Hello,

We are a growers' machinery cooperative in steep fruit country. Our members still cut terrace banks and tree rows by hand, because an ordinary mower can't reach them. We need a hydraulic tool carrier for orchard tractors, with an 80 cm flail mulcher on it. We expect to take 40 a year.

The driver must be able to mow on either side of the tractor, from a level strip to an upright terrace face. The carrier must turn the tool through 360 degrees. Against an upright face it should cut at least 2 m out from the tractor's centre line. The mower should ride over 70 mm humps without the driver touching a lever, and the cut should be adjustable from about 25 to 45 mm. Stones must not fly out at people. Members will want other tools later, up to 110 kg, changed with hand tools.

The whole machine with its mulcher must stay under 450 kg, or our small tractors become light at the other end. It hangs in an ISO 730 three-point linkage, front or rear. Most tractors are category 1 (22 and 19 mm pins, 683 mm between shoulders, 460 mm tower), some with narrow links at 569 mm. A few are category 2 (28 and 25.4 mm pins, 825 mm, 610 mm tower). The tractor gives 180 bar and 25 l/min at four double-acting outlets and one single-acting outlet, with a free return. There is no electrical supply for it.

It will live in dust, wet grass and rain, and work over rough ground. A raised arm must not sink when the levers are centred or a hose fails.

Price should be in the middle of the market. The builder is a farm-machinery workshop that works in steel plate, tube and bar. At this number it won't pay for casting patterns or press tools, and two people do the assembly.

Regards

**Design reasoning**

**What two metres of reach costs**

The hard case is the upright terrace face: the boom is level, the mower faces outward, and everything hangs to one side. I take 140 kg, since the mulcher with its links outweighs the 110 kg that is asked, and set its centre of mass 0.6 m beyond the last joint.

A boom of fixed length would need its head joint about 0.9 m from the turning axis to cut 2 m out. It could then never bring the mower in close. A folding elbow can, but its knee swings into the tree row. I choose a mast that leans, a turning joint at its top, and a boom that slides. The head joint then moves between 432 and 1,172 mm from the turning axis. With the mast leaning 27.4° the turning axis is 375 mm off centre, and the cut lies at 375 + 1,172 + 607 + 137 = 2,291 mm.

The mast is 80 mm square tube with an 8 mm wall, on one 30 mm pin between two 10 mm cheeks. A 60 mm cylinder with a 30 mm rod leans it. Its shortest lever is 183 mm, at the right-hand end of travel, and there it pulls 38.2 kN × 0.183 m = 7.0 kNm. The tool needs 1.37 kN × 2.15 m = 2.9 kNm, and I estimate 1.1 kNm for the rest of the arm. That leaves a factor of 1.7 for rough ground.

The boom is 70 mm square tube with a 6 mm wall. At the front of its guide it sees about 2.4 kNm, which on a section modulus of roughly 29 cm³ is 83 MPa. It slides on eight acetal pads, shimmed to take up welding error and wear. Rollers would put line loads on a thin tube and collect grass. At full stroke 49 mm of tube still lies on the rear pads.

The sliding cylinder has a 40 mm bore, a 25 mm rod and 740 mm of stroke. Fully out, its pins are 1,698 mm apart. If I count that whole length as bare 25 mm rod, it buckles at 13.8 kN. Full pressure would push with 22.6 kN, so a relief valve holds the pushing side at 80 bar, or 10 kN.

**A full turn with six hoses aboard**

A cylinder and lever can't turn the boom through 360°. A bought enclosed worm drive can, and it doesn't run back. The load needs about 2.8 kNm. The 160 cm³ orbital motor at 80 bar gives 204 Nm; with 0.85 for the motor, a ratio of 62 and 0.40 for the worm, that is 4.3 kNm at stall, and I rate it at 3.5. At 25 l/min it turns at about 15°/s. I take the steel wheel, rated 8 kNm driving and 38.7 kNm holding, because the tilt cylinder can press the tool into the bank with up to 8.6 kNm about the mast's pivot.

Six lines must cross this joint: two each for the slide, the head and the mulcher. A six-way rotary union is costly and one more thing to leak. Hoses allow one full turn, which is all that is asked, but then the turn needs a stop. A fixed stop would lose its own width from the turn. I use a loose dog in a cradle: a tooth on the turning disc lays it over to one side or the other, so both ends of the full turn fall at the same place, with the boom hanging down.

The slide's two hoses wind on an oval drum, which stands the boom's guide 50 mm off the disc. The other four pass through a tube hoop above the mast, with slack in loops behind it.

**The head and the float**

A 50 mm cylinder, with the same 25 mm rod, tilts the head through 90°. Near full extension its lever shrinks to about 70 mm, so it pulls 26.5 kN × 0.07 m = 1.86 kNm. The tool and arm need about 0.89 kNm; a 40 mm bore would pull 0.96 kNm, a factor of 1.08, which is too little for rough ground. The pushing side is relieved at 115 bar, or 22.6 kN. At full pull the 20 mm pin in the tilt arm bends to about 515 MPa; quenched and tempered 42CrMo4 of that size yields at 750.

For the humps, a single hinge would tip the mower as it rises and change the cut. Two equal links, 205 mm long and 105 mm apart, keep it parallel. They swing from 18° below level to 5° above: 205 × (sin 18° + sin 5°) = 81 mm of lift. A slotted strap across the diagonal stops the swing both ways. The links also carry all the mower's side load, so each is a folded channel closed by a welded floor.

**The mulcher**

At 25 l/min an 8 cm³ gear motor turns at 3,125 rpm in theory and about 2,900 in practice. That suits the rotor directly, with the flail tips at about 42 m/s, so I drop the belt and its cover. The motor's spline lies loose in the rotor's stub and carries torque only. Two spherical roller bearings accept the errors of a welded hood; the one at the motor locates the rotor and the other floats.

Sixteen bought hammer flails swing on the rotor. A rear roller with three bracket holes sets the cut at about 20, 39 or 50 mm. Rigid bars across the front would flatten the grass, so 28 chains hang there and end about 17 mm short of the flails. A rubber flap closes the rear.

**Forty a year in plate, tube and bar**

Nearly all the structure is S355: laser-cut plate, sawn tube and turned bosses, welded together. The plates' outlines cost nothing extra, so they follow the loads. The hood, shell and links are 4 mm S235, folded with simple bends. Bores that must line up are finished after welding. Pivot pins are hardened 42CrMo4 in bushed bosses, each welded to a keeper plate with one screw. The skids are wear steel. Frames are powder-coated.

The drives, valves, bearings, flails, chains and fittings are bought. Lock valves hold the three cylinders, and a counterbalance valve holds the slew motor. Each cylinder port also has a hose-burst valve in its banjo bolt.

Assembly runs outward from the tractor: base, mast and tilt cylinder; slew drive and valve bank; boom guide, boom and its cylinder; head, links, mulcher; hoses last. The rotor's housing has its own screws, so once the guard is off, the mulcher's motor comes away with two screws and the rotor stays in place. A tool change is four M12 bolts and two flat-face couplers.

**Against the letter**

- Width 80 cm: met as the hood's inside width, 804 mm; the flails themselves sweep about 776 mm.
- Either side, level to upright: met. The head range covers both with the boom falling or level: the mower lies flat once the boom falls 41° on one side or 50° on the other, and faces straight outward with the boom level.
- 360° turn: met, between stops; it can't go round endlessly.
- 2 m of reach: met, 2,291 mm, or about 2,210 with the links fully raised.
- 70 mm humps: met on level and sloping ground, 81 mm. Missed against an upright face: no weight brings the mower back after a hump there, so the driver must follow with the levers. Springs on the links, still to be sized, must press it out.
- Cut of 25 to 45 mm: met in three steps, 20 to 50 mm.
- Under 450 kg: met only as drawn, at about 380 kg. The changes named below must add less than 70 kg, and the finished machine must be weighed.
- 110 kg tool: met by the drives. I estimate the mulcher and adapter at 104 kg, and the links, forks and plate that hang on the same four bolts add about 19 kg with their pins and strap, so this tool comes out at 123 kg, over the 110 kg asked. The first one must be weighed. The carrier is rated for 140 kg, which leaves 17 kg for curtain, springs and whatever the mounting that turns the mulcher round adds: there the tilt cylinder keeps a factor of 7.0 / (1.37 × 2.15 + 1.1) = 1.7, the head cylinder 1.86 / (0.7 × 140 / 110) = 2.1 and the slew motor 3.5 / 2.8 = 1.25. A jolt beyond that stalls the turn, and the worm holds.
- Linkage: met for both categories and the narrow links. Category 2 pins are not supplied; a set must be drawn or ordered for those tractors. Front linkage: met. Rear linkage: missed when driving forward, since the mulcher's mouth faces away from the tractor and the roller flattens the grass ahead of the flails. A mounting that turns the mulcher round, clear of the wheels, must be drawn.
- Oil supply: met, five outlets and the free return, if each outlet gets its 25 l/min at the same time. The buyer must confirm that: the mulcher alone takes this flow, and a shared one would slow the rotor at each movement. Mowing power is about 6 kW, to be tested in heavy growth.
- No sinking: missed for a small hose leak. Valves are fitted; leakage and hose failure are to be tested. But the burst valves shut at 25 l/min, so a smaller leak between the valve bank and a cylinder still lets the arm sink. The lock valves and their reliefs must move onto the cylinders, which may cost extra return hoses; their mounting and those hoses' way over the joints have to be worked out.
- Stones: missed. The chains end above the flails' lowest path, and against an upright face they fall aside, so a slit curtain of stiff rubber must close the front almost to the ground, hung too far ahead to reach the flails. It would be about 290 mm long, and the hood's edge is only about 190 mm from the flails' circle. So it has to hang some 130 mm further ahead, on a frame whose sides are closed too and don't catch the chains. Whether grass rises again behind it must be tried, and the throw of stones tested.
- Tool change with hand tools: met.
- Price: not costed. Parts and hours at 40 a year must be added up and set against mid-market machines.
- Dust, rain and rough ground: not shown. The rotor and roller bearings are sealed and the frames coated, but the welds' fatigue has to be worked out and the seals tried in wet grass.
- Workshop: met for tooling, as no piece made there needs a pattern or press tool. Assembly by two is not shown: the slew drive weighs about 50 kg and the mulcher 104 kg, so a hoist is needed and a first build must be tried.

The weak spots are my own trade-offs. There is no breakaway in the direction of travel: 1 kN on a mower 2 m out puts about 30 kN on each mast bush, so the driver must go slowly near stumps. An upright hinge between the linkage and the cheeks, so that the mast's cylinder turns too, must let the arm swing back once a shear bolt, not yet calculated, gives way. In a front linkage it swings toward the tractor, so a stop must catch it short of the wheels and the driver. Unhitched, the machine doesn't stand and needs a frame. That frame must come with each machine, and its feet have to be set out from the centre of mass with the arm drawn in. If the mower drops through its whole float, I estimate 430 MPa in the strap's pins. The tightest hose bends come to about R 68 and R 81 where I wanted R 75 and R 90; they need care when the first set is fitted. EN 857 2SC promises only R 75 and R 90, so I order two-wire hose whose maker allows R 65 and R 80.

The model that follows doesn't have the links' springs, the curtain, the lock valves on the cylinders, the upright hinge with its shear bolt and stop, the standing frame, the category 2 pins or the mounting that turns the mulcher round. All of them must be drawn and tested before release, and the strap's pins reckoned again with the curtain's weight and the springs' push where the mower drops on them.

design.py (build123d, millimetres) builds the pieces and their assembly, and ends with product, the parts list, where each made piece names the folder of its shop programs. Its other words: bodies: what moves as one, the first standing still; joins: how the copies of a body hold; joints: a tree, each at 0 in the pose drawn; stops: copies that meet at the end of a range; loops: pins that close a linkage; couples: gears, screws, belts and cables; followers: pushed along until they touch; cables: drawn only; order: each copy with the way it comes from, and how far; show: about six seconds of the product at work; stands: false if it is held, hung or bolted down; mounted: what a wall, door or bench holds; along: threaded on before the wire is fixed; pushed: stays until it is moved on; part_of: the larger machine; yearly: how many are made in a year; spec: the ratings, loads, sizes and flows of such a product; drives: what moves each axis; tools: tool points with their payload; unit: two parts of one bought reducer or screw; tolerances: datums, sizes and fits that matter, by piece. Part 1 of 4:

FILE: design.py
"""Orchard tool tower, 360 degree slew, with an 80 cm flail mulcher on a floating parallelogram."""

import math
from dataclasses import dataclass

from build123d import *


# ---------------------------------------------------------------- sizes
MAST_LEAN, SLEW_ANGLE, HEAD_ANGLE, LINK_DROP = 5, 9, 47, 18
PLATE, THIN_PLATE, SHEET, BEND_R = 10, 8, 4, 5
PIN_PLAY, WELD_GAP, K6, N7, LIP = 0.05, 0.2, 0.01, -0.02, 0.8  # on the diameter; a seal's lip is drawn into what it presses on
EDGE_BREAK = 0.3  # on the cut edges that hands meet; these plates and tubes are too long to tumble, and are brushed
CLEAR = {6: 6.6, 8: 9, 10: 11, 12: 13, 16: 17.5}
SUPPLY_BAR, FACING = 180, 1  # the slew drive's two seats are faced by so much after welding, round a pilot

# Pivot pins and their teardrop keepers
KEEPER_T, LOCK_WASHER_T, KEEPER_WELD = 6, 2, 4  # each pin is welded to its keeper in a countersink of that depth
KEEPER_R, KEEPER_TAIL, KEEPER_STUB = 26, 44, 16
MAST_KEEPER_R, MAST_KEEPER_TAIL, MAST_KEEPER_STUB = 35, 66, 22
MAST_PIN_D, MAST_PIN_L, GREASE_DEPTH = 30, 132, 66
LARGE_PIN_D, SMALL_PIN_D = 25, 20
LONG_LARGE_PIN, SHORT_LARGE_PIN, LONG_SMALL_PIN, SHORT_SMALL_PIN = 121, 102, 115, 92
BUSH = {20: (23, 25), 25: (28, 25), 30: (34, 30)}  # bore: outside, length

# Base, from the mast's pivot
WORK_HEIGHT = 640  # over the ground, as the tractor carries it
BEAM, BEAM_WALL, BEAM_Z = 100, 8, -128
# ISO 730 spans, between the shoulders on the links' inner sides: categories 1 and 2N lie against the middle lugs, in the outer clevises; category 2 lies outside the end lugs
CAT1_SPAN, CAT2_SPAN = 683, 825
LUG_GAP, LUG_R = 47, 40  # the inner clevises take the narrow links of an orchard tractor; the same pins serve the outer ones
BEAM_L = CAT2_SPAN - 2 * PLATE
HITCH_Z, CAT1_Y, CAT2_Y = -262, 50, -5
CAT1_LOWER, CAT1_TOP, CAT2_LOWER, CAT2_TOP = 22, 19, 28, 25.4  # ISO 730 pin diameters
HITCH_PLAY = 0.4
LOWER_PIN_L, TOP_PIN_L, LINCH_HOLE = 98, 96, 6.5
LOWER_LINCH, TOP_LINCH = (74, 88), (78,)  # cross holes, from the head: the lower pins have one for each clevis
LINCH_D, LINCH_L, LINCH_HEAD, LINCH_RING, LINCH_WIRE = 6, 42, (10.5, 9), 48, 3.4  # DIN 11023
LINCH_R, LINCH_OUT = (LINCH_RING - LINCH_WIRE) / 2, (LINCH_HEAD[0] + LINCH_WIRE) / 2
LINCH_DROP = LINCH_R + math.sqrt(LINCH_R ** 2 - LINCH_OUT ** 2)
LINCH_LEAN = math.degrees(math.asin((LINCH_D + LINCH_WIRE + 0.1) / 2 / LINCH_DROP))  # snapped shut, the ring lies against the pin's side
CAT1_TOWER, CAT2_TOWER, TOWER_Y, TOWER_GAP = 460, 610, 116, 52  # ISO 730 top link
CHEEK_HALF, CHEEK_LOW, CHEEK_HUMP = 255, -165, 50
PLUG_PITCH, PLUG_Z, PLUG_SLOT = 155, -102, (62, 20)
TILT_FOOT = (-215, -35)

# Mast, from its pivot
MAST, MAST_WALL, MAST_FOOT, MAST_TOP = 80, 8, -45, 900
SLEW_HEIGHT = 815
MAST_BOSS_D, MAST_BOSS_L = 50, 97
TILT_ARM = (-215, 479)
ARM_TOP, FLANGE_D, FLANGE_PLUG, FLANGE_T = 690, 230, 44, 20 - FACING
HOOP_D, HOOP_WALL, HOOP_R, HOOP_LEG_D, HOOP_LEG_WALL = 25, 2.5, 60, 19, 2
HOOP_Y = MAST / 2 + PLATE + HOOP_D / 2
HOOP_FOOT, HOOP_BAR, HOOP_TOP, HOOP_BOLT_X, HOOP_LAP = 465, 1068, 1188, -255, (17, 30)  # the leg is plugged into the top bar
HOOP = [(HOOP_BOLT_X - HOOP_LAP[0], HOOP_TOP), (218, HOOP_TOP), (218, HOOP_BAR), (-205, HOOP_BAR), (-205, 910), (-125, 790), (-125, HOOP_FOOT)]
HOOP_LEG = [(-245, HOOP_FOOT), (-285, 700), (-345, 795), (-345, HOOP_TOP), (HOOP_BOLT_X + HOOP_LAP[1], HOOP_TOP)]

# Valve bank: three tie rods draw its four sections together between two feet, with an O-ring in each joint of the tank gallery
VALVE, VALVE_FOOT, VALVE_STANDOFF, CARTRIDGE_DOWN = (70, 80, 40), 465, 10, 15
VALVE_Z = [VALVE_FOOT + (k + 0.5) * VALVE[1] for k in range(4)]
VALVE_TOP = VALVE_Z[-1] + VALVE[1] / 2
VALVE_PORTS, VALVE_PORT_DEPTH = [(x, y) for x in (-22, 22) for y in (-20, 20)], 14  # a spanner's jaws pass between the hose ends, and nothing else stands on that face
GALLERY, GALLERY_AT, GALLERY_RING, GALLERY_SEAT = 10, (0, 13), (12, 2), (16, 1.5)  # the ring is squeezed by a quarter
TIE_RODS, TIE_HOLE, TIE_ROD_L, TIE_WASHER = [(-25, 9), (25, 9), (0, 29)], 8.4, 360, (8.4, 16, 1.6)  # M8; 9 kN each, against 0.5 kN that the cold return puts on a joint
VALVE_ANGLE, VALVE_ANGLE_T, VALVE_SCREWS, VALVE_SCREW_OUT = 50, 5, 30, 35
MOTOR_VALVE, VALVE_SCREW_SINK, VALVE_TAP = (70, 64, 32), (14, 8.5), 14  # on the slew motor; its screws' heads lie below the ports' face

# Slew drive: 223 mm ball race, module 5, 62:1; z runs from its seat toward the boom
SLEW_RATIO, SLEW_R, SLEW_CASE_H, SLEW_H, INNER_RING_H = 62, 178, 90, 105, 72
INNER_BORE, OUTER_BORE, PILOT_PLAY = 120, 230, 0.2
INNER_CIRCLE, OUTER_CIRCLE, RACE_D, BALL_D, RACE_Z = 175, 270, 223, 20, 45
INNER_HOLES = [(INNER_CIRCLE / 2 * math.sin(k * math.pi / 8), INNER_CIRCLE / 2 * math.cos(k * math.pi / 8)) for k in range(1, 16)]
RING_HOLES = [(OUTER_CIRCLE / 2 * math.cos((k + 0.5) * math.pi / 8), OUTER_CIRCLE / 2 * math.sin((k + 0.5) * math.pi / 8)) for k in range(16)]
WORM_Y, WORM_Z, WORM_HALF, WORM_BEARINGS = 178, 50, 150, (-135, 85)
SAE_A_SPIGOT, SAE_A_HOLES, ORBIT_SHAFT = 82.55, 106.4, 25  # SAE A two-bolt flange
ORBIT_FLANGE, ORBIT_PAD, ORBIT_PORTS_Z = 15, 46, 72
ORBIT_COLLAR, ORBIT_COLLAR_Z = (36, 6), 20  # the motor's thrust bearings hold its shaft by this
MOTOR_BORE_DEPTH = 70  # behind the flange of either motor
WORM_END, WORM_BORE, WORM_BORE_L = 141, ORBIT_SHAFT + 0.06, 34  # 25 E8: the motor's k6 shaft slides in by hand, greased, and only its key drives
KEY_W, KEYWAY_W, KEY_BAND, KEY_Z, KEY_L = 7.98, 8.07, 0.03, -25, 28  # DIN 6885, 8 x 7, sliding fit: key h9 and keyway D10, each at the middle of its band
WORM_CASE_R, WORM_NIPPLES = 33, (-105, -42, -4)

# Slew stop: a tooth on the carrier's disc lays a dog over into one side of its cradle or the other, so that both ends of the full turn are at one place
DOG_PIVOT, DOG_L, DOG_R, DOG_T, DOG_SWING = 247, 73, 12, 20, 20  # 26.5 kN with the slew motor at its relief, straight across the dog
TOOTH_R, CRADLE, CRADLE_GAP, STOP_PLATE, STOP_PLATE_T = 190, (82, 116), 4, (100, 132), 15
STOP_X = TOOTH_R + MAST / 2
DOG_SCREW, DOG_SCREW_HEAD, DOG_SCREW_THREAD, DOG_PLAY = (10, 10), (16, 7), 13, 0.2  # ISO 7379, M8

# Carrier and sliding tube, from the slew axis; x runs along the boom to its tail
SEAT_Y = -MAST / 2 - FLANGE_T
DISC_D, DISC_VENT, DISC_T = 316, 60, 15 - FACING
DISC_Y = SEAT_Y - SLEW_H
# An oval drum stands the sleeve off the disc. The telescope's hoses wind on it, in a lane that neither the worm case, the stop nor the horn enters
LANE, DRUM_L, DRUM_R, DRUM_WALL = 50, 250, 60, 10  # round it, the hoses bend at R 77
LANE_Y = DISC_Y - DISC_T - LANE / 2
HOSE_EYE_D, HOSE_EYE_R, HOSE_EYE_L = 16, 32, 38  # on the mast; the hoses slide through it into the lane, outside the tooth's circle
HOSE_EYE = (-(TOOTH_R + 10 + HOSE_EYE_D / 2 + HOSE_EYE_R), DISC_Y - DISC_T - 4 + HOSE_EYE_D / 2, SLEW_HEIGHT - 28)
DOG_Y = DISC_Y - DISC_T + 2 + DOG_T  # the stop's face lies 2 mm behind the disc's, and the lane's width more from the sleeve
SLEEVE_BORE, SLEEVE_HALF, BOOM_Z = 94, 254, 4
BOOM_Y = DISC_Y - DISC_T - THIN_PLATE - SLEEVE_BORE / 2
DISC_HOLES = [h for h in RING_HOLES if abs(h[1]) > SLEEVE_BORE / 2]  # the four under the sleeve stay empty
TAIL_PIN, TAIL_R = (617, -98), 38
CLAMP_AT, CLAMP_TURN, CLAMP_PITCH = (73, -27), 8, 26
BOOM, BOOM_WALL, BOOM_NOSE, BOOM_TAIL = 70, 6, -612, 704
PAD_X, PAD_SCREWS = 227, 48
PAD_L, PAD_W, PAD_END, PAD_SHIM, PAD_INSERT = 80, 66, 22, 1, 7  # at full stroke the tube still lies 49 mm on the rear pads
PAD_T = (SLEEVE_BORE - BOOM) / 2 - PAD_SHIM - 0.15
HEAD_PIVOT, HORN_PIN, ROD_PIN = (-686, 10), (-232, 148), (-595, TAIL_PIN[1])
HORN_CREST, HORN_EYE = (-630, 110), 29
HORN_RISE = math.degrees(math.atan2(HORN_PIN[1] - HORN_CREST[1], HORN_PIN[0] - HORN_CREST[0]) + math.asin(HORN_EYE / math.dist(HORN_PIN, HORN_CREST)))
HORN_BOSS_D, HORN_BOSS_L = 44, 91
HORN_KEEPER_TURN, ROD_KEEPER_TURN = 187, 132

# Tilt arm, parallelogram and adapter, from the head's pivot; x runs along the hood, z is square to its deck
LEVER_PIN, ARM_GAP, ARM_BASE = (-146, -62), 94, -120
LEVER_ANGLE = math.degrees(math.atan2(-LEVER_PIN[1], -LEVER_PIN[0]))
MOUNT_X, TOOL_PLATE, TOOL_BOLTS = -48, (212, 130), (176, 44)
COUPLER_AT, COUPLER_PITCH, COUPLER_OUT, COUPLER_PLATE_T, ELBOW_TURNS = (-68, -50), 60, 42, 6, (3, -22)
BULKHEAD_THREAD, BULKHEAD_STUD, BULKHEAD_NUT, COUPLER_PORT, COUPLER_L = 22, 34, (30, 7), 18, 190  # M22 x 1.5 with the 24 degree cone of ISO 8434-1
LINK_L, LINK_W, LINK_TOP, LINK_EYE, LINK_RISE, UPPER_PIN = 205, 96, 36, 26, 105, (-192, -215)
LINK_LIFT, LINK_KEEPER_TURNS = 5, (100, -100, 100, 70)  # from their drop to so far above level, the links let the mulcher rise 81 mm
FLOAT = LINK_DROP + LINK_LIFT
LINK_BOSS_D, LINK_BOSS_L, FORK_GAP = 36, 100, 102
LINK_OVERHANG, LINK_FLOOR_Z, LINK_DRAIN = 15, -20, 8  # the web runs on over each boss, and a floor closes the channel against twisting
FORK_OUT = FORK_GAP / 2 + PLATE
LINK_RUN, LINK_FALL = LINK_L * math.cos(math.radians(LINK_DROP)), LINK_L * math.sin(math.radians(LINK_DROP))
REAR_PINS = [UPPER_PIN, (UPPER_PIN[0], UPPER_PIN[1] - LINK_RISE)]
FRONT_PINS = [(y - LINK_RUN, z - LINK_FALL) for y, z in REAR_PINS]
STRAP_SHORT, STRAP_LONG = (math.sqrt(LINK_L ** 2 + LINK_RISE ** 2 + 2 * LINK_L * LINK_RISE * math.sin(math.radians(a))) for a in (-LINK_DROP, LINK_LIFT))
STRAP_L, STRAP_OFFSET, STRAP_SEAT, STRAP_PLAY = 285, 35, 20, 0.4
LINK_PIN_L, STRAP_PIN_L, STRAP_SEAT_L = 2 * FORK_OUT + 0.5, 2 * FORK_OUT + STRAP_OFFSET + PLATE + 1, PLATE + 1
PIN_TAP, PIN_DRILL, PIN_WASHER = 20, 25, (10.5, 30, 2.5)  # M10 in the pin's end
ADAPTER_Y, LINK_PLATE_T, GUSSET_GAP = -440, 20, 144
ADAPTER_HOLES = [(x, z) for z in (-258, -378, -318) for x in (-30, 30)]
DECK_Z, FOOT, FOOT_Y = -450, (250, 160), -520
STUD_X, STUD_ROWS, SPARE_SLOT = (-104, -52, 52, 104), (-532, -468), 24

# Mulcher
HOOD_X, HOOD_L = 10, 804
HOOD_FRONT, HOOD_FALL, CREST_Y, DECK_REAR, DECK_CORNER = -897, 22, -570, -435, 45
HOOD_PITCH = math.atan2(HOOD_FALL, CREST_Y - HOOD_FRONT)
HOOD_RIB, HOOD_RIB_Y = (6, 30), -835  # it stiffens the hood's free edge, above the way of the crop
END_TAB, END_TABS = (20, 12), (-692, -775)  # two tabs stand up from each end plate; their height is over the hood's underside
SLOT_PITCH, SLOT_L = 150, 112
SHELL_START, SHELL_FACETS = (CREST_Y + SHEET, DECK_Z - SHEET), ((115, 30), (124, 45))  # length and fall of each facet
ROTOR_Y, ROTOR_Z, ROTOR_D, ROTOR_WALL, ROTOR_L = -602, -607, 90, 5, 712
FLAIL_R, FLAIL_PITCH, FLAIL_W, FLAIL_EYE_W, FLAIL_GAP = 69, 43.5, 124, 30, 32  # folded right back, the end flails clear the housings
FLAIL_ROWS = [0, 180, 90, 270] * 2 + [180, 0, 270, 90] * 2  # opposite pairs cancel force and couple
FLAIL_HEADS = [(-1) ** (k // 4) for k in range(len(FLAIL_ROWS))]  # each bolt's head is on the side where it can be drawn out
HOUSING_BOLTS, HOUSING_SINK = 80, 18
HOUSING_D, HOUSING_FLANGE, HOUSING_HUB, HOUSING_L, BEARING_Z = 136, 10, 76, 39, 8
ROTOR_BEARING, SEAL_SEAT, G7 = (30, 62, 20), 40, 0.02  # 22206; the idle one slides in its housing
GUARD_LAP, GUARD_WEB = 25, 3  # a cup on each end of the rotor runs over the housing's hub
GREASE_R, GREASE_TURN, GREASE_Z = 60, 205, 5.5  # the drive bearing's grease way, beside the motor
MOTOR_SHAFT, MOTOR_SHAFT_L, MOTOR_FLANGE, MOTOR_SPIGOT_L, MOTOR_RING_D = 15.4, 31.75, 12, 6.35, 88  # group 2 gear motor, SAE A two-bolt flange and shaft
MOTOR_GEAR, MOTOR_GEAR_Z = (36, 14), 40
SPLINES, SPLINE_MODULE, SPLINE_PLAY, SPLINE_BORE, SPLINE_DEPTH, SPLINE_DRILL = 9, 25.4 / 16, 0.1, 13, 24, 30  # SAE A, 16/32 pitch; the play is on each flank
JOURNAL, HOUSING_BORE = ROTOR_BEARING[0] + K6, ROTOR_BEARING[1] + N7
STUB_DISC_Z = (HOOD_L - ROTOR_L) / 2
GUARD_OUT, GUARD_SCREWS = 105, [(-792, -505), (-792, -565), (-477, -560), (-477, -600)]
GROUND_Z, ROLLER_Y, ROLLER_D, ROLLER_WALL, ROLLER_L = -783, -405, 127, 4, 770
ROLLER_Z = GROUND_Z + ROLLER_D / 2
ROLLER_BEARING, HUB_L, HUB_RECESS, AXLE_SHIM = (20, 47, 14), 40, 5, 1  # 6204-2RS
AXLE_PLAY = 0.02  # g7: the turning outer rings are tight, and the standing axle slides into the inner rings up to its shoulder
ROLLER_BOLTS, HEIGHT_STEP = [(-448, -658), (-398, -650)], 18  # cuts 20, 39 or 50 mm high
SKID_SCREWS, SKID_SOLE, SKID_HEEL, SKID_RAMP = [(-690, -702), (-540, -702)], -760, -690, (160, 24)  # its nose rises 65 mm, flat enough to lift the links
FLAP, FLAP_LAP, FLAP_BOLT_UP, FLAP_BOLT_X = (796, 114, 5), 36, 20, (-360, -180, 0, 180, 360)
CHAIN_Y, CHAIN_Z, CHAINS, CHAIN_ROD_D, CHAIN_ROD_L = -880, -490, 28, 6, 840
CHAIN_WIRE, CHAIN_LINK, CHAIN_W, CHAIN_LINKS = 6, 24, 20, 6
SPACER_TUBE, HANGERS = (10, 1.5), (6, 12, 18, 24)  # the spacers that lie in a hanger
CHAIN_PITCH = (HOOD_L + CHAIN_WIRE + 0.1) / (CHAINS + 1)
CHAIN_SPACER = CHAIN_PITCH - CHAIN_WIRE - 0.1

# Cylinders, along the axis from the foot pin
BARREL_WALL, SPIGOT_D, NECK_D = 5, 28, 34
CAP_BACK, BARREL_START, CAP_FACE, PORT_FROM_FOOT, PORT_FROM_MOUTH = 28, 38, 42, 55, 50
WELD_DEPTH, WELD_BEVEL = 4, 3  # the V between barrel and cap; the cap's pilot backs its root
PISTON_L, PISTON_RING_Z, CUP_L, GUIDE_L, GUIDE_T = 32, 23, 7, 6, 1.5
GLAND_L, GLAND_LIP, GLAND_THREAD, O_RING_Z, ROD_SEAL_Z, WIPER_Z = 60, 4, 20, 29, 43, 58
GLAND_GROOVE, BACK_UP_T = (2, 3.4), 1.4  # the depth and width that the O-ring takes; behind it the groove is wider by its back-up ring, ISO 3601-2
BACK_UP_Z, SCARF = O_RING_Z + GLAND_GROOVE[1] / 2, (22, 0.1)  # the ring's cut: its angle and its gap, ISO 3601-4
SPANNER_HOLE = (3.5, 2.5)
ROD_THREAD, ROD_THREAD_L, FINE, COARSE = 20, 24, 1.5, {6: 1, 8: 1.25, 10: 1.5, 12: 1.75, 16: 2, 20: 2.5}
PORT_D, PORT_L, PORT_SPIGOT, PORT_SINK, PORT_THREAD = 22, 17, 16, 4, 14  # M14 x 1.5, DIN 3852

# Hoses
OUTLETS, HOSE, TOOL_HOSE, OIL_WAY, TOOL_OIL_WAY, TOOL_THREAD, WRAP_PITCH = 5, 14, 17, 6, 10, 18, 17
HOSE_BEND, CLAMP_REACH = 75, 16
# From its clamp the telescope's pair crosses low over the sleeve into the lane; drawn right in, the horn's tail passes 10 mm over it
SLEEVE_BENDS = {1: [(-126, 17), (235, 86), (-38, 23), (182, 46)], -1: [(-111, 16), (217, 100), (-51, 12), (192, 42)]}
BANJO_L, HOSE_END_L, PLUG_L, FERRULE, MOTOR_BEND, BULKHEAD_BEND = 56, 44, 60, 34, (24, 28, 75), (-26, 24, 90)
PAIR_WRAP_D, TOOL_WRAP_D, MAST_WRAP_D = 34, 40, 48
# The middle lines of the spiral guards, each in the way that the oil goes out
WRAP_CROSSING = (-115, HOOP_Y, HOOP_BAR + (HOOP_D + MAST_WRAP_D) / 2 + 0.8)  # it lies on the hoop's lower bar
MAST_WRAP = [(-49, 333, 389), (-34, 293, 313), (73, 319, 166), (107, 407, 134), (102, 493, 159), (75, 560, 268), (23, 477, 584), (-9, 323, 900), (-80, 145, 1083),
             WRAP_CROSSING, (-156, -23, 1107), (-198, -93, 1085), (-233, -169, 1036)]
HORN_WRAP = [(402, 31, 32), (359, -15, 31), (285, -42, 21), (144, -47, 23), (45, -54, 39), (5, -61, 32)]  # from the crest of the horn's front plate
ARCH_WRAP = [(x, LANE_Y + y, z) for x, y, z in ((-213, -2, 63), (-183, -3, 110), (-133, 1, 144), (-76, 5, 144), (-44, 1, 128))]  # from the slew axis
EYE_WRAP = [(-160, 280, 602), (-181, 138, 646), (-238, -11, 664), (-249, -102, 715)]  # its stretch behind the hose eye
TILT_WRAP = [(0, -98, 102), (0, -34, 76), (0, -7.5, 12)]  # from the end of the upper banjo's ferrule
HOSE_WRAP = [(0, 0, 0), (0, 0, 60), (0, 0, 120)]
MOTOR_WRAP = [(-319, -371, -289), (-316, -384, -361), (-349, -396, -424), (-402, -439, -469)]
MOTOR_WRAP_SHORT, TIE_STRAP, TIE_HEAD = 2, (4.8, 1.3), (8, 5.6, 7.9)  # it ends so many turns before its line does, and a cable tie sits there


# ---------------------------------------------------------------- frames
BASE = Pos(0, 0, LUG_R - HITCH_Z)
GROUND = BASE * Pos(0, 0, -WORK_HEIGHT)
TOWER = BASE * Rot(0, -MAST_LEAN, 0)
TURNTABLE = TOWER * Pos(0, 0, SLEW_HEIGHT) * Rot(0, -SLEW_ANGLE, 0)
CARRIER = TURNTABLE * Pos(0, -LANE, 0)  # the sleeve and all that it bears stand on the drum
HEAD = CARRIER * Pos(HEAD_PIVOT[0], 0, HEAD_PIVOT[1]) * Rot(0, HEAD_ANGLE, 0)
MOUNT = HEAD * Pos(MOUNT_X, 0, 0)
MOWER = HEAD * Pos(HOOD_X, 0, 0)
HOOD_SLOPE = HEAD_ANGLE - MAST_LEAN - SLEW_ANGLE


def spot(frame, x=0, y=0, z=0):
    return tuple((frame * Pos(x, y, z)).position)


def way(frame, x=0, y=0, z=0):
    return tuple((frame * Pos(x, y, z)).position - frame.position)


def frontward(y, at=(0, 0), turn=0):
    """A place whose z points to the front; a plate there has its back at y."""
    return Pos(at[0], y, at[1]) * Rot(90, 0, 0) * Rot(0, 0, turn)


def rearward(y, at=(0, 0)):
    return Pos(at[0], y, at[1]) * Rot(-90, 0, 0)


def sideward(x, at=(0, 0), side=1):
    """A place at side * x whose z points outward on that side."""
    return Location(Plane((side * x, *at), x_dir=(0, 1, 0), z_dir=(side, 0, 0)))


def pair(gap, thickness):
    """The places of two plates that stand across x with a gap between them."""
    return [sideward(-gap / 2 - thickness), sideward(gap / 2)]


def polar(at, length, angle):
    return at[0] + length * math.cos(math.radians(angle)), at[1] + length * math.sin(math.radians(angle))


def grid(dx, dy, at=(0, 0)):
    return [(at[0] + i * dx / 2, at[1] + j * dy / 2) for i in (-1, 1) for j in (-1, 1)]


def course(before, at, after):
    """The direction at the middle one of three points on a circle."""
    behind, ahead = Vector(at) - Vector(before), Vector(after) - Vector(at)
    return (behind.normalized() * ahead.length + ahead.normalized() * behind.length).normalized()


def headings(points):
    """The direction at each point of a smooth line."""
    inner = [course(*points[k:k + 3]) for k in range(len(points) - 2)]
    first, last = ((Vector(b) - Vector(a)).normalized() for a, b in (points[:2], points[-2:]))
    return [first * 2 * first.dot(inner[0]) - inner[0], *inner, last * 2 * last.dot(inner[-1]) - inner[-1]]


@dataclass
class Ram:
    """A double-acting cylinder between two pins; z runs from its foot to its rod, x toward its ports."""
    name: str
    size: str
    kit: str  # names the pieces that fit its bore
    bore: int
    rod: int
    stroke: int
    pin: int
    eye_d: int
    eye_w: int
    eye_floor: int
    neck: int
    seal: tuple
    nut: int
    nut_room: int
    relief_bar: int
    foot: tuple
    tip: tuple
    port_side: int

    def __post_init__(self):
        self.tube = self.bore + 2 * BARREL_WALL
        self.thread = self.bore + 4
        self.seat = self.nut + 1
        self.push = self.relief_bar / 10 * math.pi / 4 * self.bore ** 2
        self.pull = SUPPLY_BAR / 10 * math.pi / 4 * (self.bore ** 2 - self.rod ** 2)
        self.mouth = CAP_FACE + self.nut_room + PISTON_L + self.stroke + GLAND_L
        self.closed = self.mouth + GLAND_LIP + 2 + self.neck
        self.length = math.dist(self.foot, self.tip)
        self.out = self.length - self.closed
        self.shoulder = self.closed - self.neck - CAP_FACE
        self.ports = (PORT_FROM_FOOT, self.mouth - PORT_FROM_MOUTH)
        along = (Vector(self.tip) - Vector(self.foot)).normalized()
        self.at = Location(Plane(self.foot, x_dir=Vector(0, self.port_side, 0).cross(along), z_dir=along))
        self.end = self.at * Pos(0, 0, self.length) * Rot(180, 0, 0)
        self.gland = self.at * Pos(0, 0, self.mouth - GLAND_L)
        self.piston = self.at * Pos(0, 0, CAP_FACE + self.nut_room + self.out)
        self.bosses = [self.at * Pos(self.tube / 2, 0, z) * Rot(0, 90, 0) for z in self.ports]
        self.travel = [-self.out, self.stroke - self.out]

    def swing(self, pivot, *travels):
        """How far the lever on that pivot opens, in degrees, at so much travel or at the two ends of the stroke."""
        a, b = math.dist(pivot, self.foot), math.dist(pivot, self.tip)
        angle = lambda length: math.degrees(math.acos((a * a + b * b - length * length) / (2 * a * b)))
        return [angle(self.length + end) - angle(self.length) for end in travels or self.travel]


LARGE = dict(size="Large", kit="Large", bore=60, rod=30, pin=LARGE_PIN_D, eye_d=50, eye_w=78, eye_floor=20, seal=(40, 7), nut=20, nut_room=25)
SMALL = dict(size="Small", kit="Small", bore=40, rod=25, pin=SMALL_PIN_D, eye_d=45, eye_w=68, eye_floor=17, seal=(33, 5), nut=16, nut_room=20)
TILT_RAM = Ram("Tilt", stroke=200, neck=46, relief_bar=140, foot=spot(BASE * frontward(0, TILT_FOOT)), tip=spot(TOWER * frontward(0, TILT_ARM)), port_side=-1, **LARGE)
SLIDE_RAM = Ram("Telescope", stroke=740, neck=58, relief_bar=80, foot=spot(CARRIER * frontward(BOOM_Y, TAIL_PIN)), tip=spot(CARRIER * frontward(BOOM_Y, ROD_PIN)), port_side=-1, **SMALL)
HEAD_RAM = Ram("Head", stroke=205, neck=42, relief_bar=115, foot=spot(CARRIER * frontward(BOOM_Y, HORN_PIN)), tip=spot(HEAD * frontward(BOOM_Y, LEVER_PIN)), port_side=1, **{**SMALL, "kit": "Head", "bore": 50})
SMALL_RAMS = [SLIDE_RAM, HEAD_RAM]
RAMS = [TILT_RAM, *SMALL_RAMS]

DRIVE = TOWER * frontward(SEAT_Y, (0, SLEW_HEIGHT))
WORM = TOWER * sideward(0, (SEAT_Y - WORM_Z, SLEW_HEIGHT + WORM_Y))
ORBIT = WORM * Pos(0, 0, WORM_HALF)
WORM_GREASE = [Pos(x, WORM_Y + WORM_CASE_R, WORM_Z) * Rot(-90, 0, 0) for x in WORM_NIPPLES]
CRADLE_AT = TOWER * frontward(DOG_Y, (DOG_PIVOT, SLEW_HEIGHT))
VALVES = [TOWER * rearward(MAST / 2 + PLATE + VALVE_STANDOFF, (0, z)) for z in VALVE_Z] + [ORBIT * Pos(ORBIT_PAD, 0, ORBIT_PORTS_Z) * Rot(0, 90, 0) * Rot(0, 0, 90)]
GALLERY_MOUTH = Pos(GALLERY_AT[0], VALVE[1] / 2, GALLERY_AT[1]) * Rot(-90, 0, 0)
GALLERY_JOINT = GALLERY_MOUTH * Pos(0, 0, -VALVE[1]) * Rot(180, 0, 0)
VALVE_FEET = [TOWER * Location(Plane((0, MAST / 2 + PLATE, z), x_dir=(0, 0, s), z_dir=(-s, 0, 0))) for s, z in ((-1, VALVE_FOOT), (1, VALVE_TOP))]
HOSE_ENDS = [v * Pos(*p, VALVE[2]) for v in VALVES[:4] for p in VALVE_PORTS] + [VALVES[4] * Pos(*p, MOTOR_VALVE[2]) for p in VALVE_PORTS[:2]]
TOOL_HOSE_ENDS, SMALL_HOSE_ENDS = HOSE_ENDS[12:16], HOSE_ENDS[:12] + HOSE_ENDS[16:]
HOOP_JOINT = TOWER * Pos(HOOP_BOLT_X, HOOP_Y, HOOP_TOP)
HOOP_LEG_LEAN = math.degrees(math.asin((HOOP_D - HOOP_LEG_D) / 2 / (HOOP_TOP - HOOP_FOOT)))  # it swivels in the top bar until its foot lies on the arm plate
BANJOS = [b * Pos(0, 0, PORT_L) * Rot(0, 0, t) for r, turns in zip(RAMS, ((180, 180), (180, 0), (45, 0))) for b, t in zip(r.bosses, turns)]
SLEEVE_FRONT, HORN_FRONT, ARM_FRONT = BOOM_Y - SLEEVE_BORE / 2 - THIN_PLATE, BOOM_Y - BOOM / 2 - PLATE, BOOM_Y - ARM_GAP / 2 - PLATE
HORN_EDGE = CARRIER * Pos(HORN_CREST[0], HORN_FRONT + PLATE / 2, HORN_CREST[1]) * Rot(0, -HORN_RISE, 0)
PADS = [CARRIER * Pos(x, BOOM_Y, BOOM_Z) * Rot(a, 0, 0) * Pos(0, 0, SLEEVE_BORE / 2) * Rot(0, 0, turn) for x, turn in ((-PAD_X, 180), (PAD_X, 0)) for a in (90, 0, 180, 270)]
CLAMP = CARRIER * frontward(SLEEVE_FRONT, CLAMP_AT, CLAMP_TURN)
MAST_PIN_AT = BASE * frontward(-BEAM / 2 - 2 * PLATE, turn=-90)
LINK_PINS = [REAR_PINS[0], FRONT_PINS[0], REAR_PINS[1], FRONT_PINS[1]]
LINK_TAPS = [polar(p, KEEPER_TAIL, turn) for p, turn in zip(LINK_PINS, LINK_KEEPER_TURNS)]
LINK_KEEPERS = [MOUNT * sideward(FORK_OUT, p, -1) * Rot(0, 0, -turn) for p, turn in zip(LINK_PINS, LINK_KEEPER_TURNS)]
KEEPERS = [BASE * frontward(-BEAM / 2 - PLATE, TILT_FOOT, -90), HEAD * frontward(ARM_FRONT, turn=180 + LEVER_ANGLE), TOWER * frontward(-MAST / 2 - PLATE, TILT_ARM),
           CARRIER * frontward(SLEEVE_FRONT, TAIL_PIN, 180), HEAD * frontward(ARM_FRONT, LEVER_PIN, LEVER_ANGLE),
           CARRIER * frontward(HORN_FRONT, ROD_PIN, ROD_KEEPER_TURN), CARRIER * frontward(HORN_FRONT, HORN_PIN, HORN_KEEPER_TURN), *LINK_KEEPERS]
COUPLER_PLATE = HEAD * Pos(COUPLER_AT[0], ARM_FRONT, COUPLER_AT[1]) * Rot(0, -LEVER_ANGLE, 0) * Location(Plane((0, 0, 0), x_dir=(0, 0, 1), z_dir=(-1, 0, 0))) * Rot(0, 0, 180)
COUPLERS = [COUPLER_PLATE * Pos(s * COUPLER_PITCH / 2, COUPLER_OUT, 0) for s in (-1, 1)]
LINKS = [MOUNT * Pos(0, *p) * Rot(LINK_DROP, 0, 0) * Rot(0, 0, -90) for p in REAR_PINS]
STRAP = MOUNT * sideward(FORK_OUT + STRAP_OFFSET + 0.5, FRONT_PINS[0]) * Rot(0, 0, math.degrees(math.atan2(LINK_FALL - LINK_RISE, LINK_RUN)))
SHELL_KNEE = polar(SHELL_START, SHELL_FACETS[0][0], -SHELL_FACETS[0][1])
SHELL_END = polar(SHELL_KNEE, SHELL_FACETS[1][0], -SHELL_FACETS[1][1])
SHELL_EDGE = Pos(0, *SHELL_END) * Rot(-SHELL_FACETS[1][1], 0, 0)
ROTOR_AT, ROLLER_AT = (ROTOR_Y, ROTOR_Z), (ROLLER_Y, ROLLER_Z)
SIDES = (-1, 1)
HOOD_OUT = HOOD_L / 2 + THIN_PLATE
ROTOR_ENDS = [MOWER * sideward(-HOOD_L / 2, ROTOR_AT, -s) for s in SIDES]
GREASE_WAY = Rot(0, 0, GREASE_TURN) * Pos(HOUSING_D / 2, 0, GREASE_Z) * Rot(0, 90, 0)
BEARING_NIPPLES = [polar(ROTOR_AT, GREASE_R, GREASE_TURN), ROTOR_AT]
ROLLER_ENDS = [MOWER * sideward(-ROLLER_L / 2, ROLLER_AT, -s) for s in SIDES]
FLAILS = [MOWER * sideward((k - (len(FLAIL_ROWS) - 1) / 2) * FLAIL_PITCH, ROTOR_AT) * Rot(0, 0, a) * Pos(FLAIL_R, 0, 0) for k, a in enumerate(FLAIL_ROWS)]
FLAIL_BOLTS = [p * Rot(90 - 90 * s, 0, 0) for p, s in zip(FLAILS, FLAIL_HEADS)]
GEAR_MOTOR = MOWER * sideward(HOOD_OUT, ROTOR_AT, -1) * Rot(0, 0, 180)
MOTOR_ELBOWS = [GEAR_MOTOR * Pos(x, 44, z) * Rot(-90, 0, 0) * Rot(0, 0, 180) for x, z in ((-16, 42), (16, 74))]
CHAIN_X = [(k - (CHAINS - 1) / 2) * CHAIN_PITCH for k in range(CHAINS)]
HITCH_PINS = [BASE * sideward(-(CAT1_SPAN / 2 - 2 * PLATE - LUG_GAP), (CAT1_Y, HITCH_Z), -s) for s in SIDES]
TOP_PIN = BASE * sideward(TOWER_GAP / 2 + PLATE, (TOWER_Y, HITCH_Z + CAT1_TOWER))
LINCH_PINS = [p * Pos(0, 0, -holes[0]) * Rot(0, 0, turn) * Rot(-90, 0, 0) * Pos(0, 0, d / 2)
              for p, d, holes, turn in zip([*HITCH_PINS, TOP_PIN], (CAT1_LOWER, CAT1_LOWER, CAT1_TOP), (LOWER_LINCH, LOWER_LINCH, TOP_LINCH), (0, 180, 0))]
LINCH_RINGS = [p * Pos(0, 0, LINCH_HEAD[1] / 2) * Rot(LINCH_LEAN, 0, 0) for p in LINCH_PINS]
PLUGS = [GROUND * Pos(330 + 38 * k, 520, z) * Rot(90, 0, 0) for z in (870, 825) for k in range(OUTLETS)]  # in the tractor's outlets
FREE_RETURN = OUTLETS + 3
TILT_FERRULE = TILT_RAM.at * Pos(TILT_RAM.tube / 2 + PORT_L + 9, 0, TILT_RAM.ports[1] + BANJO_L)
LOW_GUARD = BASE * Pos(75, 250, -30)
HOSE_TIE = Location(Plane(spot(HEAD, *MOTOR_WRAP[-1]), x_dir=MOTOR_ELBOWS[1].position - MOTOR_ELBOWS[0].position, z_dir=way(HEAD, *headings(MOTOR_WRAP)[-1])))


# ---------------------------------------------------------------- sketches that several pieces use
EYE = "eye"
UP = (Align.CENTER, Align.CENTER, Align.MIN)


def outline(*nodes, plane=Plane.XY):
    """A face, anticlockwise through corners (x, y), rounded corners (x, y, r) and round ends (x, y, r, EYE)."""
    runs = []
    for a, b in zip(nodes, nodes[1:] + nodes[:1]):
        ra, rb = (n[2] if len(n) == 4 else 0 for n in (a, b))
        heading = math.degrees(math.atan2(b[1] - a[1], b[0] - a[0]) + math.asin((ra - rb) / math.dist(a[:2], b[:2])))
        runs.append([polar(a, ra, heading - 90), polar(b, rb, heading - 90), heading])
    for k, node in enumerate(nodes):
        if len(node) == 3:
            back = node[2] * abs(math.tan(math.radians(runs[k][2] - runs[k - 1][2]) / 2))
            runs[k - 1][1], runs[k][0] = polar(node, -back, runs[k - 1][2]), polar(node, back, runs[k][2])
    with BuildSketch(plane) as face:
        with BuildLine():
            for k, node in enumerate(nodes):
                if len(node) > 2:
                    TangentArc(runs[k - 1][1], runs[k][0], tangent=polar((0, 0), 1, runs[k - 1][2]))
                Line(*runs[k][:2])
        make_face()
    return face.sketch


def chamfered(profile):
    """The points (diameter, z) of a turned profile; a third number breaks that corner."""
    points = []
    for k, (d, z, *edge) in enumerate(profile):
        for other in (profile[k - 1], profile[(k + 1) % len(profile)]) if edge else ():
            share = edge[0] / math.hypot((other[0] - d) / 2, other[1] - z)
            points.append((d + (other[0] - d) * share, z + (other[1] - z) * share))
        if not edge:
            points.append((d, z))
    return points


def turned(profile):
    """Half the section of a round piece, to be revolved about z."""
    with BuildSketch(Plane.XZ) as section:
        with BuildLine():
            Polyline(*[(d / 2, z) for d, z in chamfered(profile)], close=True)
        make_face()
    return section.sketch


def drilled(d, depth):
    """The room of a blind hole down from z = 0, with the drill's point."""
    with BuildPart() as room:
        revolve(turned([(0, -depth - 0.3 * d), (d, -depth), (d, 0), (0, 0)]), Axis.Z)
    return room.part


def ring(bore, outside, length, edge=0.5):
    return [(bore, 0, edge), (outside, 0, edge), (outside, length, edge), (bore, length, edge)]


def box_section(width, height, wall):
    with BuildSketch() as section:
        RectangleRounded(width, height, 1.5 * wall)
        RectangleRounded(width - 2 * wall, height - 2 * wall, 0.5 * wall, mode=Mode.SUBTRACT)
    return section.sketch


def folded(corners, plane):
    """The section of a bent sheet: one face runs through the corners, and the metal lies to the right of that way."""
    heads = [math.degrees(math.atan2(b[1] - a[1], b[0] - a[0])) for a, b in zip(corners, corners[1:])]
    face, back = [corners[0]], [polar(corners[0], SHEET, heads[0] - 90)]
    for corner, before, after in zip(corners[1:], heads, heads[1:]):
        turn = (after - before + 180) % 360 - 180
        face.append((*corner, BEND_R + SHEET * (turn < 0)))
        back.append((*polar(corner, SHEET / math.cos(math.radians(turn / 2)), before + turn / 2 - 90), BEND_R + SHEET * (turn > 0)))
    return outline(*back, polar(corners[-1], SHEET, heads[-1] - 90), corners[-1], *face[::-1], plane=plane)


def cut_edges(sheet):
    """The edges that the cut leaves on a folded sheet: all but those where a bend or a round runs out."""
    def sharp(edge):
        one_side, other = (face.normal_at(edge @ 0.5) for face in sheet.faces() if edge in face.edges())
        return one_side.get_angle(other) > 1
    return sheet.edges().filter_by(sharp)


def hexagon(flats, z=0):
    with BuildSketch(Plane.XY.offset(z)) as section:
        RegularPolygon(flats / 2, 6, major_radius=False)
    return section.sketch


# ---------------------------------------------------------------- pins and keepers
def pin_profile(d, length, stub=KEEPER_STUB, seat=0):
    """seat: the length of a thinner end, for the strap."""
    shank = d - PIN_PLAY
    tip = [(STRAP_SEAT, -length, 0.5), (STRAP_SEAT, seat - length), (shank, seat - length, 0.5)] if seat else [(shank - 3, -length), (shank, 3 - length)]
    return [(0, -length), *tip, (shank, 0), (stub - 0.1, 0), (stub - 0.1, KEEPER_T), (0, KEEPER_T)]


def pivot_pin(d, length):
    with BuildPart() as pin:
        revolve(turned(pin_profile(d, length)), Axis.Z)
    return pin.part


def tapped_pin(length, seat=0):
    with BuildPart() as pin:
        revolve(turned(pin_profile(LARGE_PIN_D, length, seat=seat)), Axis.Z)
        with Locations(Pos(0, 0, -length) * Rot(180, 0, 0)):
            Hole(10 / 2, PIN_TAP)
            add(drilled(10 - COARSE[10], PIN_DRILL), mode=Mode.SUBTRACT)
    return pin.part


def make_link_pin():
    return tapped_pin(LINK_PIN_L)


def make_strap_pin():  # when the mulcher falls through its whole float, it is bent to 430 MPa
    return tapped_pin(STRAP_PIN_L, STRAP_SEAT_L)


def make_long_pin_25():
    return pivot_pin(LARGE_PIN_D, LONG_LARGE_PIN)


def make_short_pin_25():
    return pivot_pin(LARGE_PIN_D, SHORT_LARGE_PIN)


def make_long_pin_20():
    return pivot_pin(SMALL_PIN_D, LONG_SMALL_PIN)


def make_short_pin_20():
    return pivot_pin(SMALL_PIN_D, SHORT_SMALL_PIN)


def make_mast_pin():
    with BuildPart() as pin:
        revolve(turned(pin_profile(MAST_PIN_D, MAST_PIN_L, MAST_KEEPER_STUB)), Axis.Z)
        with Locations((0, 0, KEEPER_T)):
            add(drilled(5, GREASE_DEPTH), mode=Mode.SUBTRACT)  # grease way to the room between the bushes
            Hole(6 / 2, 10)
        with Locations(Pos(0, 0, KEEPER_T - GREASE_DEPTH + 5) * Rot(0, 90, 0)):
            Cylinder(4 / 2, MAST_PIN_D, align=UP, mode=Mode.SUBTRACT)
    return pin.part


def keeper(radius, tail, stub):
    with BuildPart() as plate:
        extrude(outline((0, 0, radius, EYE), (tail, 0, 10, EYE)), KEEPER_T)
        with Locations((0, 0, KEEPER_T)):
            CounterSinkHole(stub / 2, stub / 2 + KEEPER_WELD, counter_sink_angle=90)
        with Locations((tail, 0)):
            Hole(CLEAR[8] / 2)
    return plate.part


def make_keeper():
    return keeper(KEEPER_R, KEEPER_TAIL, KEEPER_STUB)


def make_mast_keeper():
    return keeper(MAST_KEEPER_R, MAST_KEEPER_TAIL, MAST_KEEPER_STUB)


def hitch_profile(d, length):
    return [(0, -length), (d - 4, -length), (d, 4 - length), (d, 0), (d + 8, 0, 0.5), (d + 8, 22, 2), (0, 22)]


def hitch_pin(d, length, holes):
    with BuildPart() as pin:
        revolve(turned(hitch_profile(d, length)), Axis.Z)
        with Locations(*[Pos(0, 0, -at) * Rot(90, 0, 0) for at in holes]):
            Hole(LINCH_HOLE / 2)
    return pin.part


def make_lower_hitch_pin():
    return hitch_pin(CAT1_LOWER, LOWER_PIN_L, LOWER_LINCH)


def make_top_hitch_pin():
    return hitch_pin(CAT1_TOP, TOP_PIN_L, TOP_LINCH)


# ---------------------------------------------------------------- base
def make_base_beam():
    with BuildPart() as beam:
        extrude(box_section(BEAM, BEAM, BEAM_WALL), BEAM_L)
    return beam.part


def make_cheek():
    right = [(CHEEK_HALF, CHEEK_LOW, 35), (CHEEK_HALF, 0, 35), (100, 0, 30), (62, CHEEK_HUMP, 30)]
    with BuildPart() as cheek:
        extrude(outline(*right, *[(-x, z, r) for x, z, r in right[::-1]]), PLATE)
        with BuildSketch():  # plug-welded to the beam
            with Locations(*[(k * PLUG_PITCH, PLUG_Z) for k in (-1, 0, 1)]):
                SlotOverall(*PLUG_SLOT)
        extrude(amount=PLATE, mode=Mode.SUBTRACT)
        chamfer(cheek.edges().filter_by(Plane.XY), EDGE_BREAK)
        Hole(MAST_PIN_D / 2)
        with Locations(TILT_FOOT):
            Hole(LARGE_PIN_D / 2)
        with Locations(polar(TILT_FOOT, KEEPER_TAIL, -90)):
            Hole(8 / 2)
        with Locations((0, -MAST_KEEPER_TAIL)):  # room for the tip of the keeper's screw
            Hole(CLEAR[10] / 2)
    return cheek.part

def make_doubler():
    right = [(72, -24, 15), (72, 28, 15), (52, 45, 15)]
    with BuildPart() as doubler:
        extrude(outline((0, -90, 15), *right, *[(-x, z, r) for x, z, r in right[::-1]]), PLATE)
        Hole(MAST_PIN_D / 2)
        with Locations((0, -MAST_KEEPER_TAIL)):
            Hole(8 / 2)
    return doubler.part


def lug_plate(*front_to_back):
    """A plate that hangs from the beam, with the holes for both sizes of lower pin."""
    with BuildPart() as lug:
        extrude(outline(front_to_back[0], (CAT2_Y, HITCH_Z, LUG_R, EYE), (CAT1_Y, HITCH_Z, LUG_R, EYE), *front_to_back[1:]), PLATE)
        for y, d in ((CAT1_Y, CAT1_LOWER), (CAT2_Y, CAT2_LOWER)):
            with Locations((y, HITCH_Z)):
                Hole((d + HITCH_PLAY) / 2)
    return lug.part


def make_hitch_lug():
    under = BEAM_Z - BEAM / 2
    return lug_plate((-38, under), (38, under))


def make_end_lug():
    half, top = BEAM / 2, BEAM_Z + BEAM / 2
    with BuildPart() as lug:  # it closes the beam's end
        add(lug_plate((-half, BEAM_Z - half, 30), (half, BEAM_Z - half, 30), (half, top, 12), (-half, top, 12)))
        with Locations((0, BEAM_Z - 25)):
            Hole(8 / 2)  # vent for welding
    return lug.part


def make_tower_plate():
    back = BEAM / 2 + PLATE
    with BuildPart() as plate:
        extrude(outline((back, CHEEK_LOW + 8), (back + 50, CHEEK_LOW + 8, 20), (175, 60, 100), (TOWER_Y, HITCH_Z + CAT2_TOWER, 38, EYE), (TOWER_Y - 38, 90, 40), (back, CHEEK_HUMP - 8)), PLATE)
        chamfer(plate.edges().filter_by(Plane.XY), EDGE_BREAK)
        for height, d in ((CAT1_TOWER, CAT1_TOP), (CAT2_TOWER, CAT2_TOP)):
            with Locations((TOWER_Y, HITCH_Z + height)):
                Hole((d + HITCH_PLAY) / 2)
    return plate.part


# ---------------------------------------------------------------- mast
def make_mast_tube():
    with BuildPart() as tube:
        extrude(box_section(MAST, MAST, MAST_WALL).moved(Pos(0, 0, MAST_FOOT)), MAST_TOP - MAST_FOOT)
        chamfer(tube.edges().filter_by(Plane.XY), EDGE_BREAK)
        with Locations(Rot(90, 0, 0)):
            Hole(MAST_BOSS_D / 2)
    return tube.part


def tube_cap(size, wall):
    with BuildPart() as cap:
        with BuildSketch():
            RectangleRounded(size - 4, size - 4, 1.5 * wall - 2)
        extrude(amount=SHEET)
    return cap.part


def make_mast_cap():
    return tube_cap(MAST, MAST_WALL)


def sleeve(profile):
    with BuildPart() as part:
        revolve(turned(profile), Axis.Z)
    return part.part


MAST_BOSS = ring(BUSH[MAST_PIN_D][0], MAST_BOSS_D - WELD_GAP, MAST_BOSS_L, 1)


def make_mast_boss():
    return sleeve(MAST_BOSS)


VALVE_HOLES = [(s * VALVE_SCREWS / 2, z) for z in (VALVE_FOOT - VALVE_SCREW_OUT, VALVE_TOP + VALVE_SCREW_OUT) for s in SIDES]


def arm_plate(top, tapped):
    half = MAST / 2 - 1
    with BuildPart() as plate:
        extrude(outline((0, 295, 22), (half, 425, 60), (half, top, 4), (-half, top, 4), (-half, 532, 28), (*TILT_ARM, 40, EYE), (-half - 3, 432, 22)), PLATE)
        chamfer(plate.edges().filter_by(Plane.XY), EDGE_BREAK)
        with Locations(TILT_ARM):
            Hole(LARGE_PIN_D / 2)
        with Locations(*tapped):
            Hole(8 / 2)
    return plate.part


def make_front_arm_plate():
    return arm_plate(ARM_TOP, [polar(TILT_ARM, KEEPER_TAIL, 0)])


def make_rear_arm_plate():
    return arm_plate(VALVE_TOP + VALVE_ANGLE + 5, VALVE_HOLES)


FOOT_TIES = [sideward(VALVE_ANGLE_T, (VALVE_STANDOFF + y, x)) for x, y in TIE_RODS]
FOOT_SCREWS = [rearward(VALVE_ANGLE_T, (VALVE_SCREW_OUT, s * VALVE_SCREWS / 2)) for s in SIDES]


def make_valve_foot():  # one leg lies on the arm plate, along x, and the other on the bank's end
    leg, t = VALVE_ANGLE, VALVE_ANGLE_T
    with BuildPart() as foot:
        extrude(outline((0, 0), (leg, 0), (leg, t), (t, t), (t, leg), (0, leg)), VALVE[0] / 2, both=True)
        with Locations(*FOOT_TIES, *FOOT_SCREWS):
            Hole(CLEAR[8] / 2, t)
    return foot.part


def make_slew_flange():
    with BuildPart() as flange:
        Cylinder(FLANGE_D / 2, FLANGE_T, align=UP)
        Cylinder((INNER_BORE - PILOT_PLAY) / 2, FLANGE_T + FACING, align=UP)
        Hole(FLANGE_PLUG / 2)  # plug weld to the mast
        with Locations(*INNER_HOLES):
            Hole(16 / 2)
    return flange.part


def hoop_tube(path, d, wall):
    with BuildPart() as tube:
        with BuildSketch(Plane(path @ 0, z_dir=path % 0)):
            Circle(d / 2)
            Circle(d / 2 - wall, mode=Mode.SUBTRACT)
        sweep(path=path)
        with Locations(frontward(0, (HOOP_BOLT_X, HOOP_TOP))):
            Hole(CLEAR[6] / 2)
    return tube.part


def make_hose_hoop():
    corners = [(x, 0, z) for x, z in HOOP]
    top, under = ((x - HOOP_R, 0, z) for x, z in HOOP[1:3])
    with BuildLine() as path:
        Line(corners[0], top)
        TangentArc(top, under, tangent=(1, 0, 0))
        FilletPolyline(under, *corners[3:], radius=HOOP_R)
    return hoop_tube(path.wire(), HOOP_D, HOOP_WALL)


def make_hoop_leg():
    with BuildLine() as path:
        FilletPolyline(*[(x, 0, z) for x, z in HOOP_LEG], radius=HOOP_R)
    return hoop_tube(path.wire(), HOOP_LEG_D, HOOP_LEG_WALL)


def make_hose_eye():  # a stalk from the mast's side, whose end is bent round until it closes on itself
    (x, y, z), r = HOSE_EYE, HOSE_EYE_R
    top, low = z + HOSE_EYE_L / 2, z - HOSE_EYE_L / 2
    with BuildPart() as rod:
        with BuildLine() as path:
            FilletPolyline((-MAST / 2, 0, top - r), (x - r, 0, top - r), (x - r, y + r, top - r), radius=r)
            TangentArc((x - r, y + r, top - r), (x - r, y, top), tangent=(0, -1, 0))
            TangentArc((x - r, y, top), (x + r, y, top), tangent=(0, 0, 1))
            Line((x + r, y, top), (x + r, y, low))
            TangentArc((x + r, y, low), (x - r, y, low), tangent=(0, 0, -1))
        with BuildSketch(Plane(path.wire() @ 0, z_dir=path.wire() % 0)):
            Circle(HOSE_EYE_D / 2)
        sweep(path=path.wire())
    return rod.part


# ---------------------------------------------------------------- slew stop
STOP_ARM_L, STOP_POST_L = STOP_X - MAST / 2, -DOG_Y - STOP_PLATE_T
CRADLE_X = TOOTH_R + CRADLE_GAP + CRADLE[0] / 2 - DOG_PIVOT


def mitred_tube(length):
    with BuildPart() as tube:
        extrude(box_section(MAST, MAST, MAST_WALL), length + MAST)
        split(bisect_by=Plane((0, 0, length), z_dir=(-1, 0, 1)), keep=Keep.BOTTOM)
    return tube.part


def make_stop_arm():
    return mitred_tube(STOP_ARM_L)


def make_stop_post():
    return mitred_tube(STOP_POST_L)


def make_stop_plate():
    with BuildPart() as plate:
        with BuildSketch():
            with Locations((CRADLE_X, 0)):
                RectangleRounded(*STOP_PLATE, 12)
        extrude(amount=STOP_PLATE_T)
        Hole(8 / 2)
    return plate.part


def make_stop_cradle():
    with BuildPart() as cradle:
        with BuildSketch():
            with Locations((CRADLE_X, 0)):
                RectangleRounded(*CRADLE, 6)
            add(outline((0, 0, DOG_R, EYE), *[(*polar((0, 0), DOG_L, 180 + s * DOG_SWING), DOG_R, EYE) for s in SIDES]), mode=Mode.SUBTRACT)
            Circle(DOG_R + 1.5, mode=Mode.SUBTRACT)
        extrude(amount=DOG_T)
    return cradle.part


DOG_SINK = (DOG_SCREW_HEAD[0] + 1, DOG_T - DOG_SCREW[1] + DOG_PLAY)


def make_stop_dog():
    with BuildPart() as dog:
        extrude(outline((0, 0, DOG_R, EYE), (DOG_L, 0, DOG_R, EYE)), DOG_T)
        with Locations((0, 0, DOG_T)):
            CounterBoreHole((DOG_SCREW[0] + DOG_PLAY) / 2, DOG_SINK[0] / 2, DOG_SINK[1])
    return dog.part


# ---------------------------------------------------------------- slew drive and its motor, bought; the teeth are not drawn
def worm_cap():
    """The end cap with its four screws, as the slew drive is delivered."""
    with BuildPart() as cap:
        revolve(turned([(0, 0), (66, 0, 0.8), (66, 8, 2), (0, 8)]), Axis.Z)
        with PolarLocations(25, 4):
            Cylinder(6.5, 16, align=UP)
    return cap.part


def make_slew_housing():
    d, along = 2 * SLEW_R, Plane((0, WORM_Y, WORM_Z), x_dir=(0, 1, 0), z_dir=(1, 0, 0))
    with BuildPart() as housing:
        revolve(turned([(INNER_BORE, 0), (d - 16, 0), (d, 8), (d, SLEW_CASE_H, 3), (INNER_BORE, SLEW_CASE_H)]), Axis.Z)
        with BuildSketch(along.offset(-90)):
            with Locations((-14, 0)):
                RectangleRounded(94, 66, 12)
        extrude(amount=172)
        with BuildSketch(along.offset(-WORM_HALF)):
            Circle(WORM_CASE_R)
        extrude(amount=62)
        with BuildSketch(along.offset(82)):
            RectangleRounded(66, 66, 12)
        with BuildSketch(along.offset(126)):
            RectangleRounded(128, 94, 40)
        loft()
        with BuildSketch(along.offset(126)):
            RectangleRounded(128, 94, 40)
        extrude(amount=WORM_HALF - 126)
        extrude(outline((60, 80), (WORM_HALF - 4, 80), (WORM_HALF - 4, WORM_Y), (60, WORM_Y), plane=Plane.XY.offset(WORM_Z - 28)), 56)
        revolve(turned([(216, 12), (d - 20, 12), (d - 20, SLEW_CASE_H - 8), (308, SLEW_CASE_H - 8), (308, SLEW_H), (0, SLEW_H), (0, INNER_RING_H), (216, INNER_RING_H)]), Axis.Z, mode=Mode.SUBTRACT)
        with Locations((0, 0, RACE_Z)):
            Torus(RACE_D / 2, BALL_D / 2 + 0.03, mode=Mode.SUBTRACT)
        with Locations(*INNER_HOLES):
            Hole(CLEAR[16] / 2)
        with Locations(along.offset(WORM_HALF)):
            CounterBoreHole(55 / 2, SAE_A_SPIGOT / 2, 8, WORM_HALF - WORM_BEARINGS[0])
            with GridLocations(SAE_A_HOLES, 0, 2, 1):
                Hole(12 / 2, 20)
        with Locations(sideward(WORM_HALF, (WORM_Y, WORM_Z), -1)):
            add(worm_cap())
        with Locations(*WORM_GREASE):
            Hole(6 / 2, 8)
    return housing.part


def make_slew_ring():
    with BuildPart() as wheel:
        revolve(turned([(217, 16, 1), (300, 16), (300, 30), (310, 30, 2), (310, 70, 2), (300, 70), (300, SLEW_H, 1), (OUTER_BORE, SLEW_H, 0.3), (OUTER_BORE, INNER_RING_H), (217, INNER_RING_H)]), Axis.Z)
        with Locations((0, 0, RACE_Z)):
            Torus(RACE_D / 2, BALL_D / 2 + 0.03, mode=Mode.SUBTRACT)
        with Locations(*[(*h, SLEW_H) for h in RING_HOLES]):
            Hole(16 / 2, 32)
    return wheel.part


def make_slew_balls():
    with BuildPart() as balls:
        with PolarLocations(RACE_D / 2, 28):
            Sphere(BALL_D / 2)
        Torus(RACE_D / 2, 6)  # spacers
    return balls.part


def make_slew_seal():
    return sleeve([(300, 0), (308, 0), (308 + LIP, 4), (308, 8), (304, 8), (300 - LIP, 11)])


def make_slew_worm():
    left, right = WORM_BEARINGS
    thread = [p for z in range(-48, 48, 16) for p in ((35, z), (45, z + 3), (45, z + 8), (35, z + 11))]
    with BuildPart() as worm:
        revolve(turned([(0, left), (29.96, left), (29.96, left + 17), (35, left + 17), *thread, (35, right), (29.96, right), (29.96, right + 19), (42, right + 19), (42, WORM_END), (0, WORM_END)]), Axis.Z)
        with Locations((0, 0, WORM_END)):
            CounterSinkHole(WORM_BORE / 2, WORM_BORE / 2 + 1, WORM_BORE_L, 90)
            Box(15.8, KEYWAY_W, WORM_BORE_L, align=(Align.MIN, Align.CENTER, Align.MAX), mode=Mode.SUBTRACT)
    return worm.part


def make_worm_bearing():  # taper roller bearing 32006
    return sleeve([(30, 0, 1), (55, 0, 1), (55, 13), (46, 13), (44, 17), (30, 17, 1)])


def sae_a_flange():
    return outline((-SAE_A_HOLES / 2, 0, 12, EYE), (0, 0, 47, EYE), (SAE_A_HOLES / 2, 0, 12, EYE), (0, 0, 47, EYE))
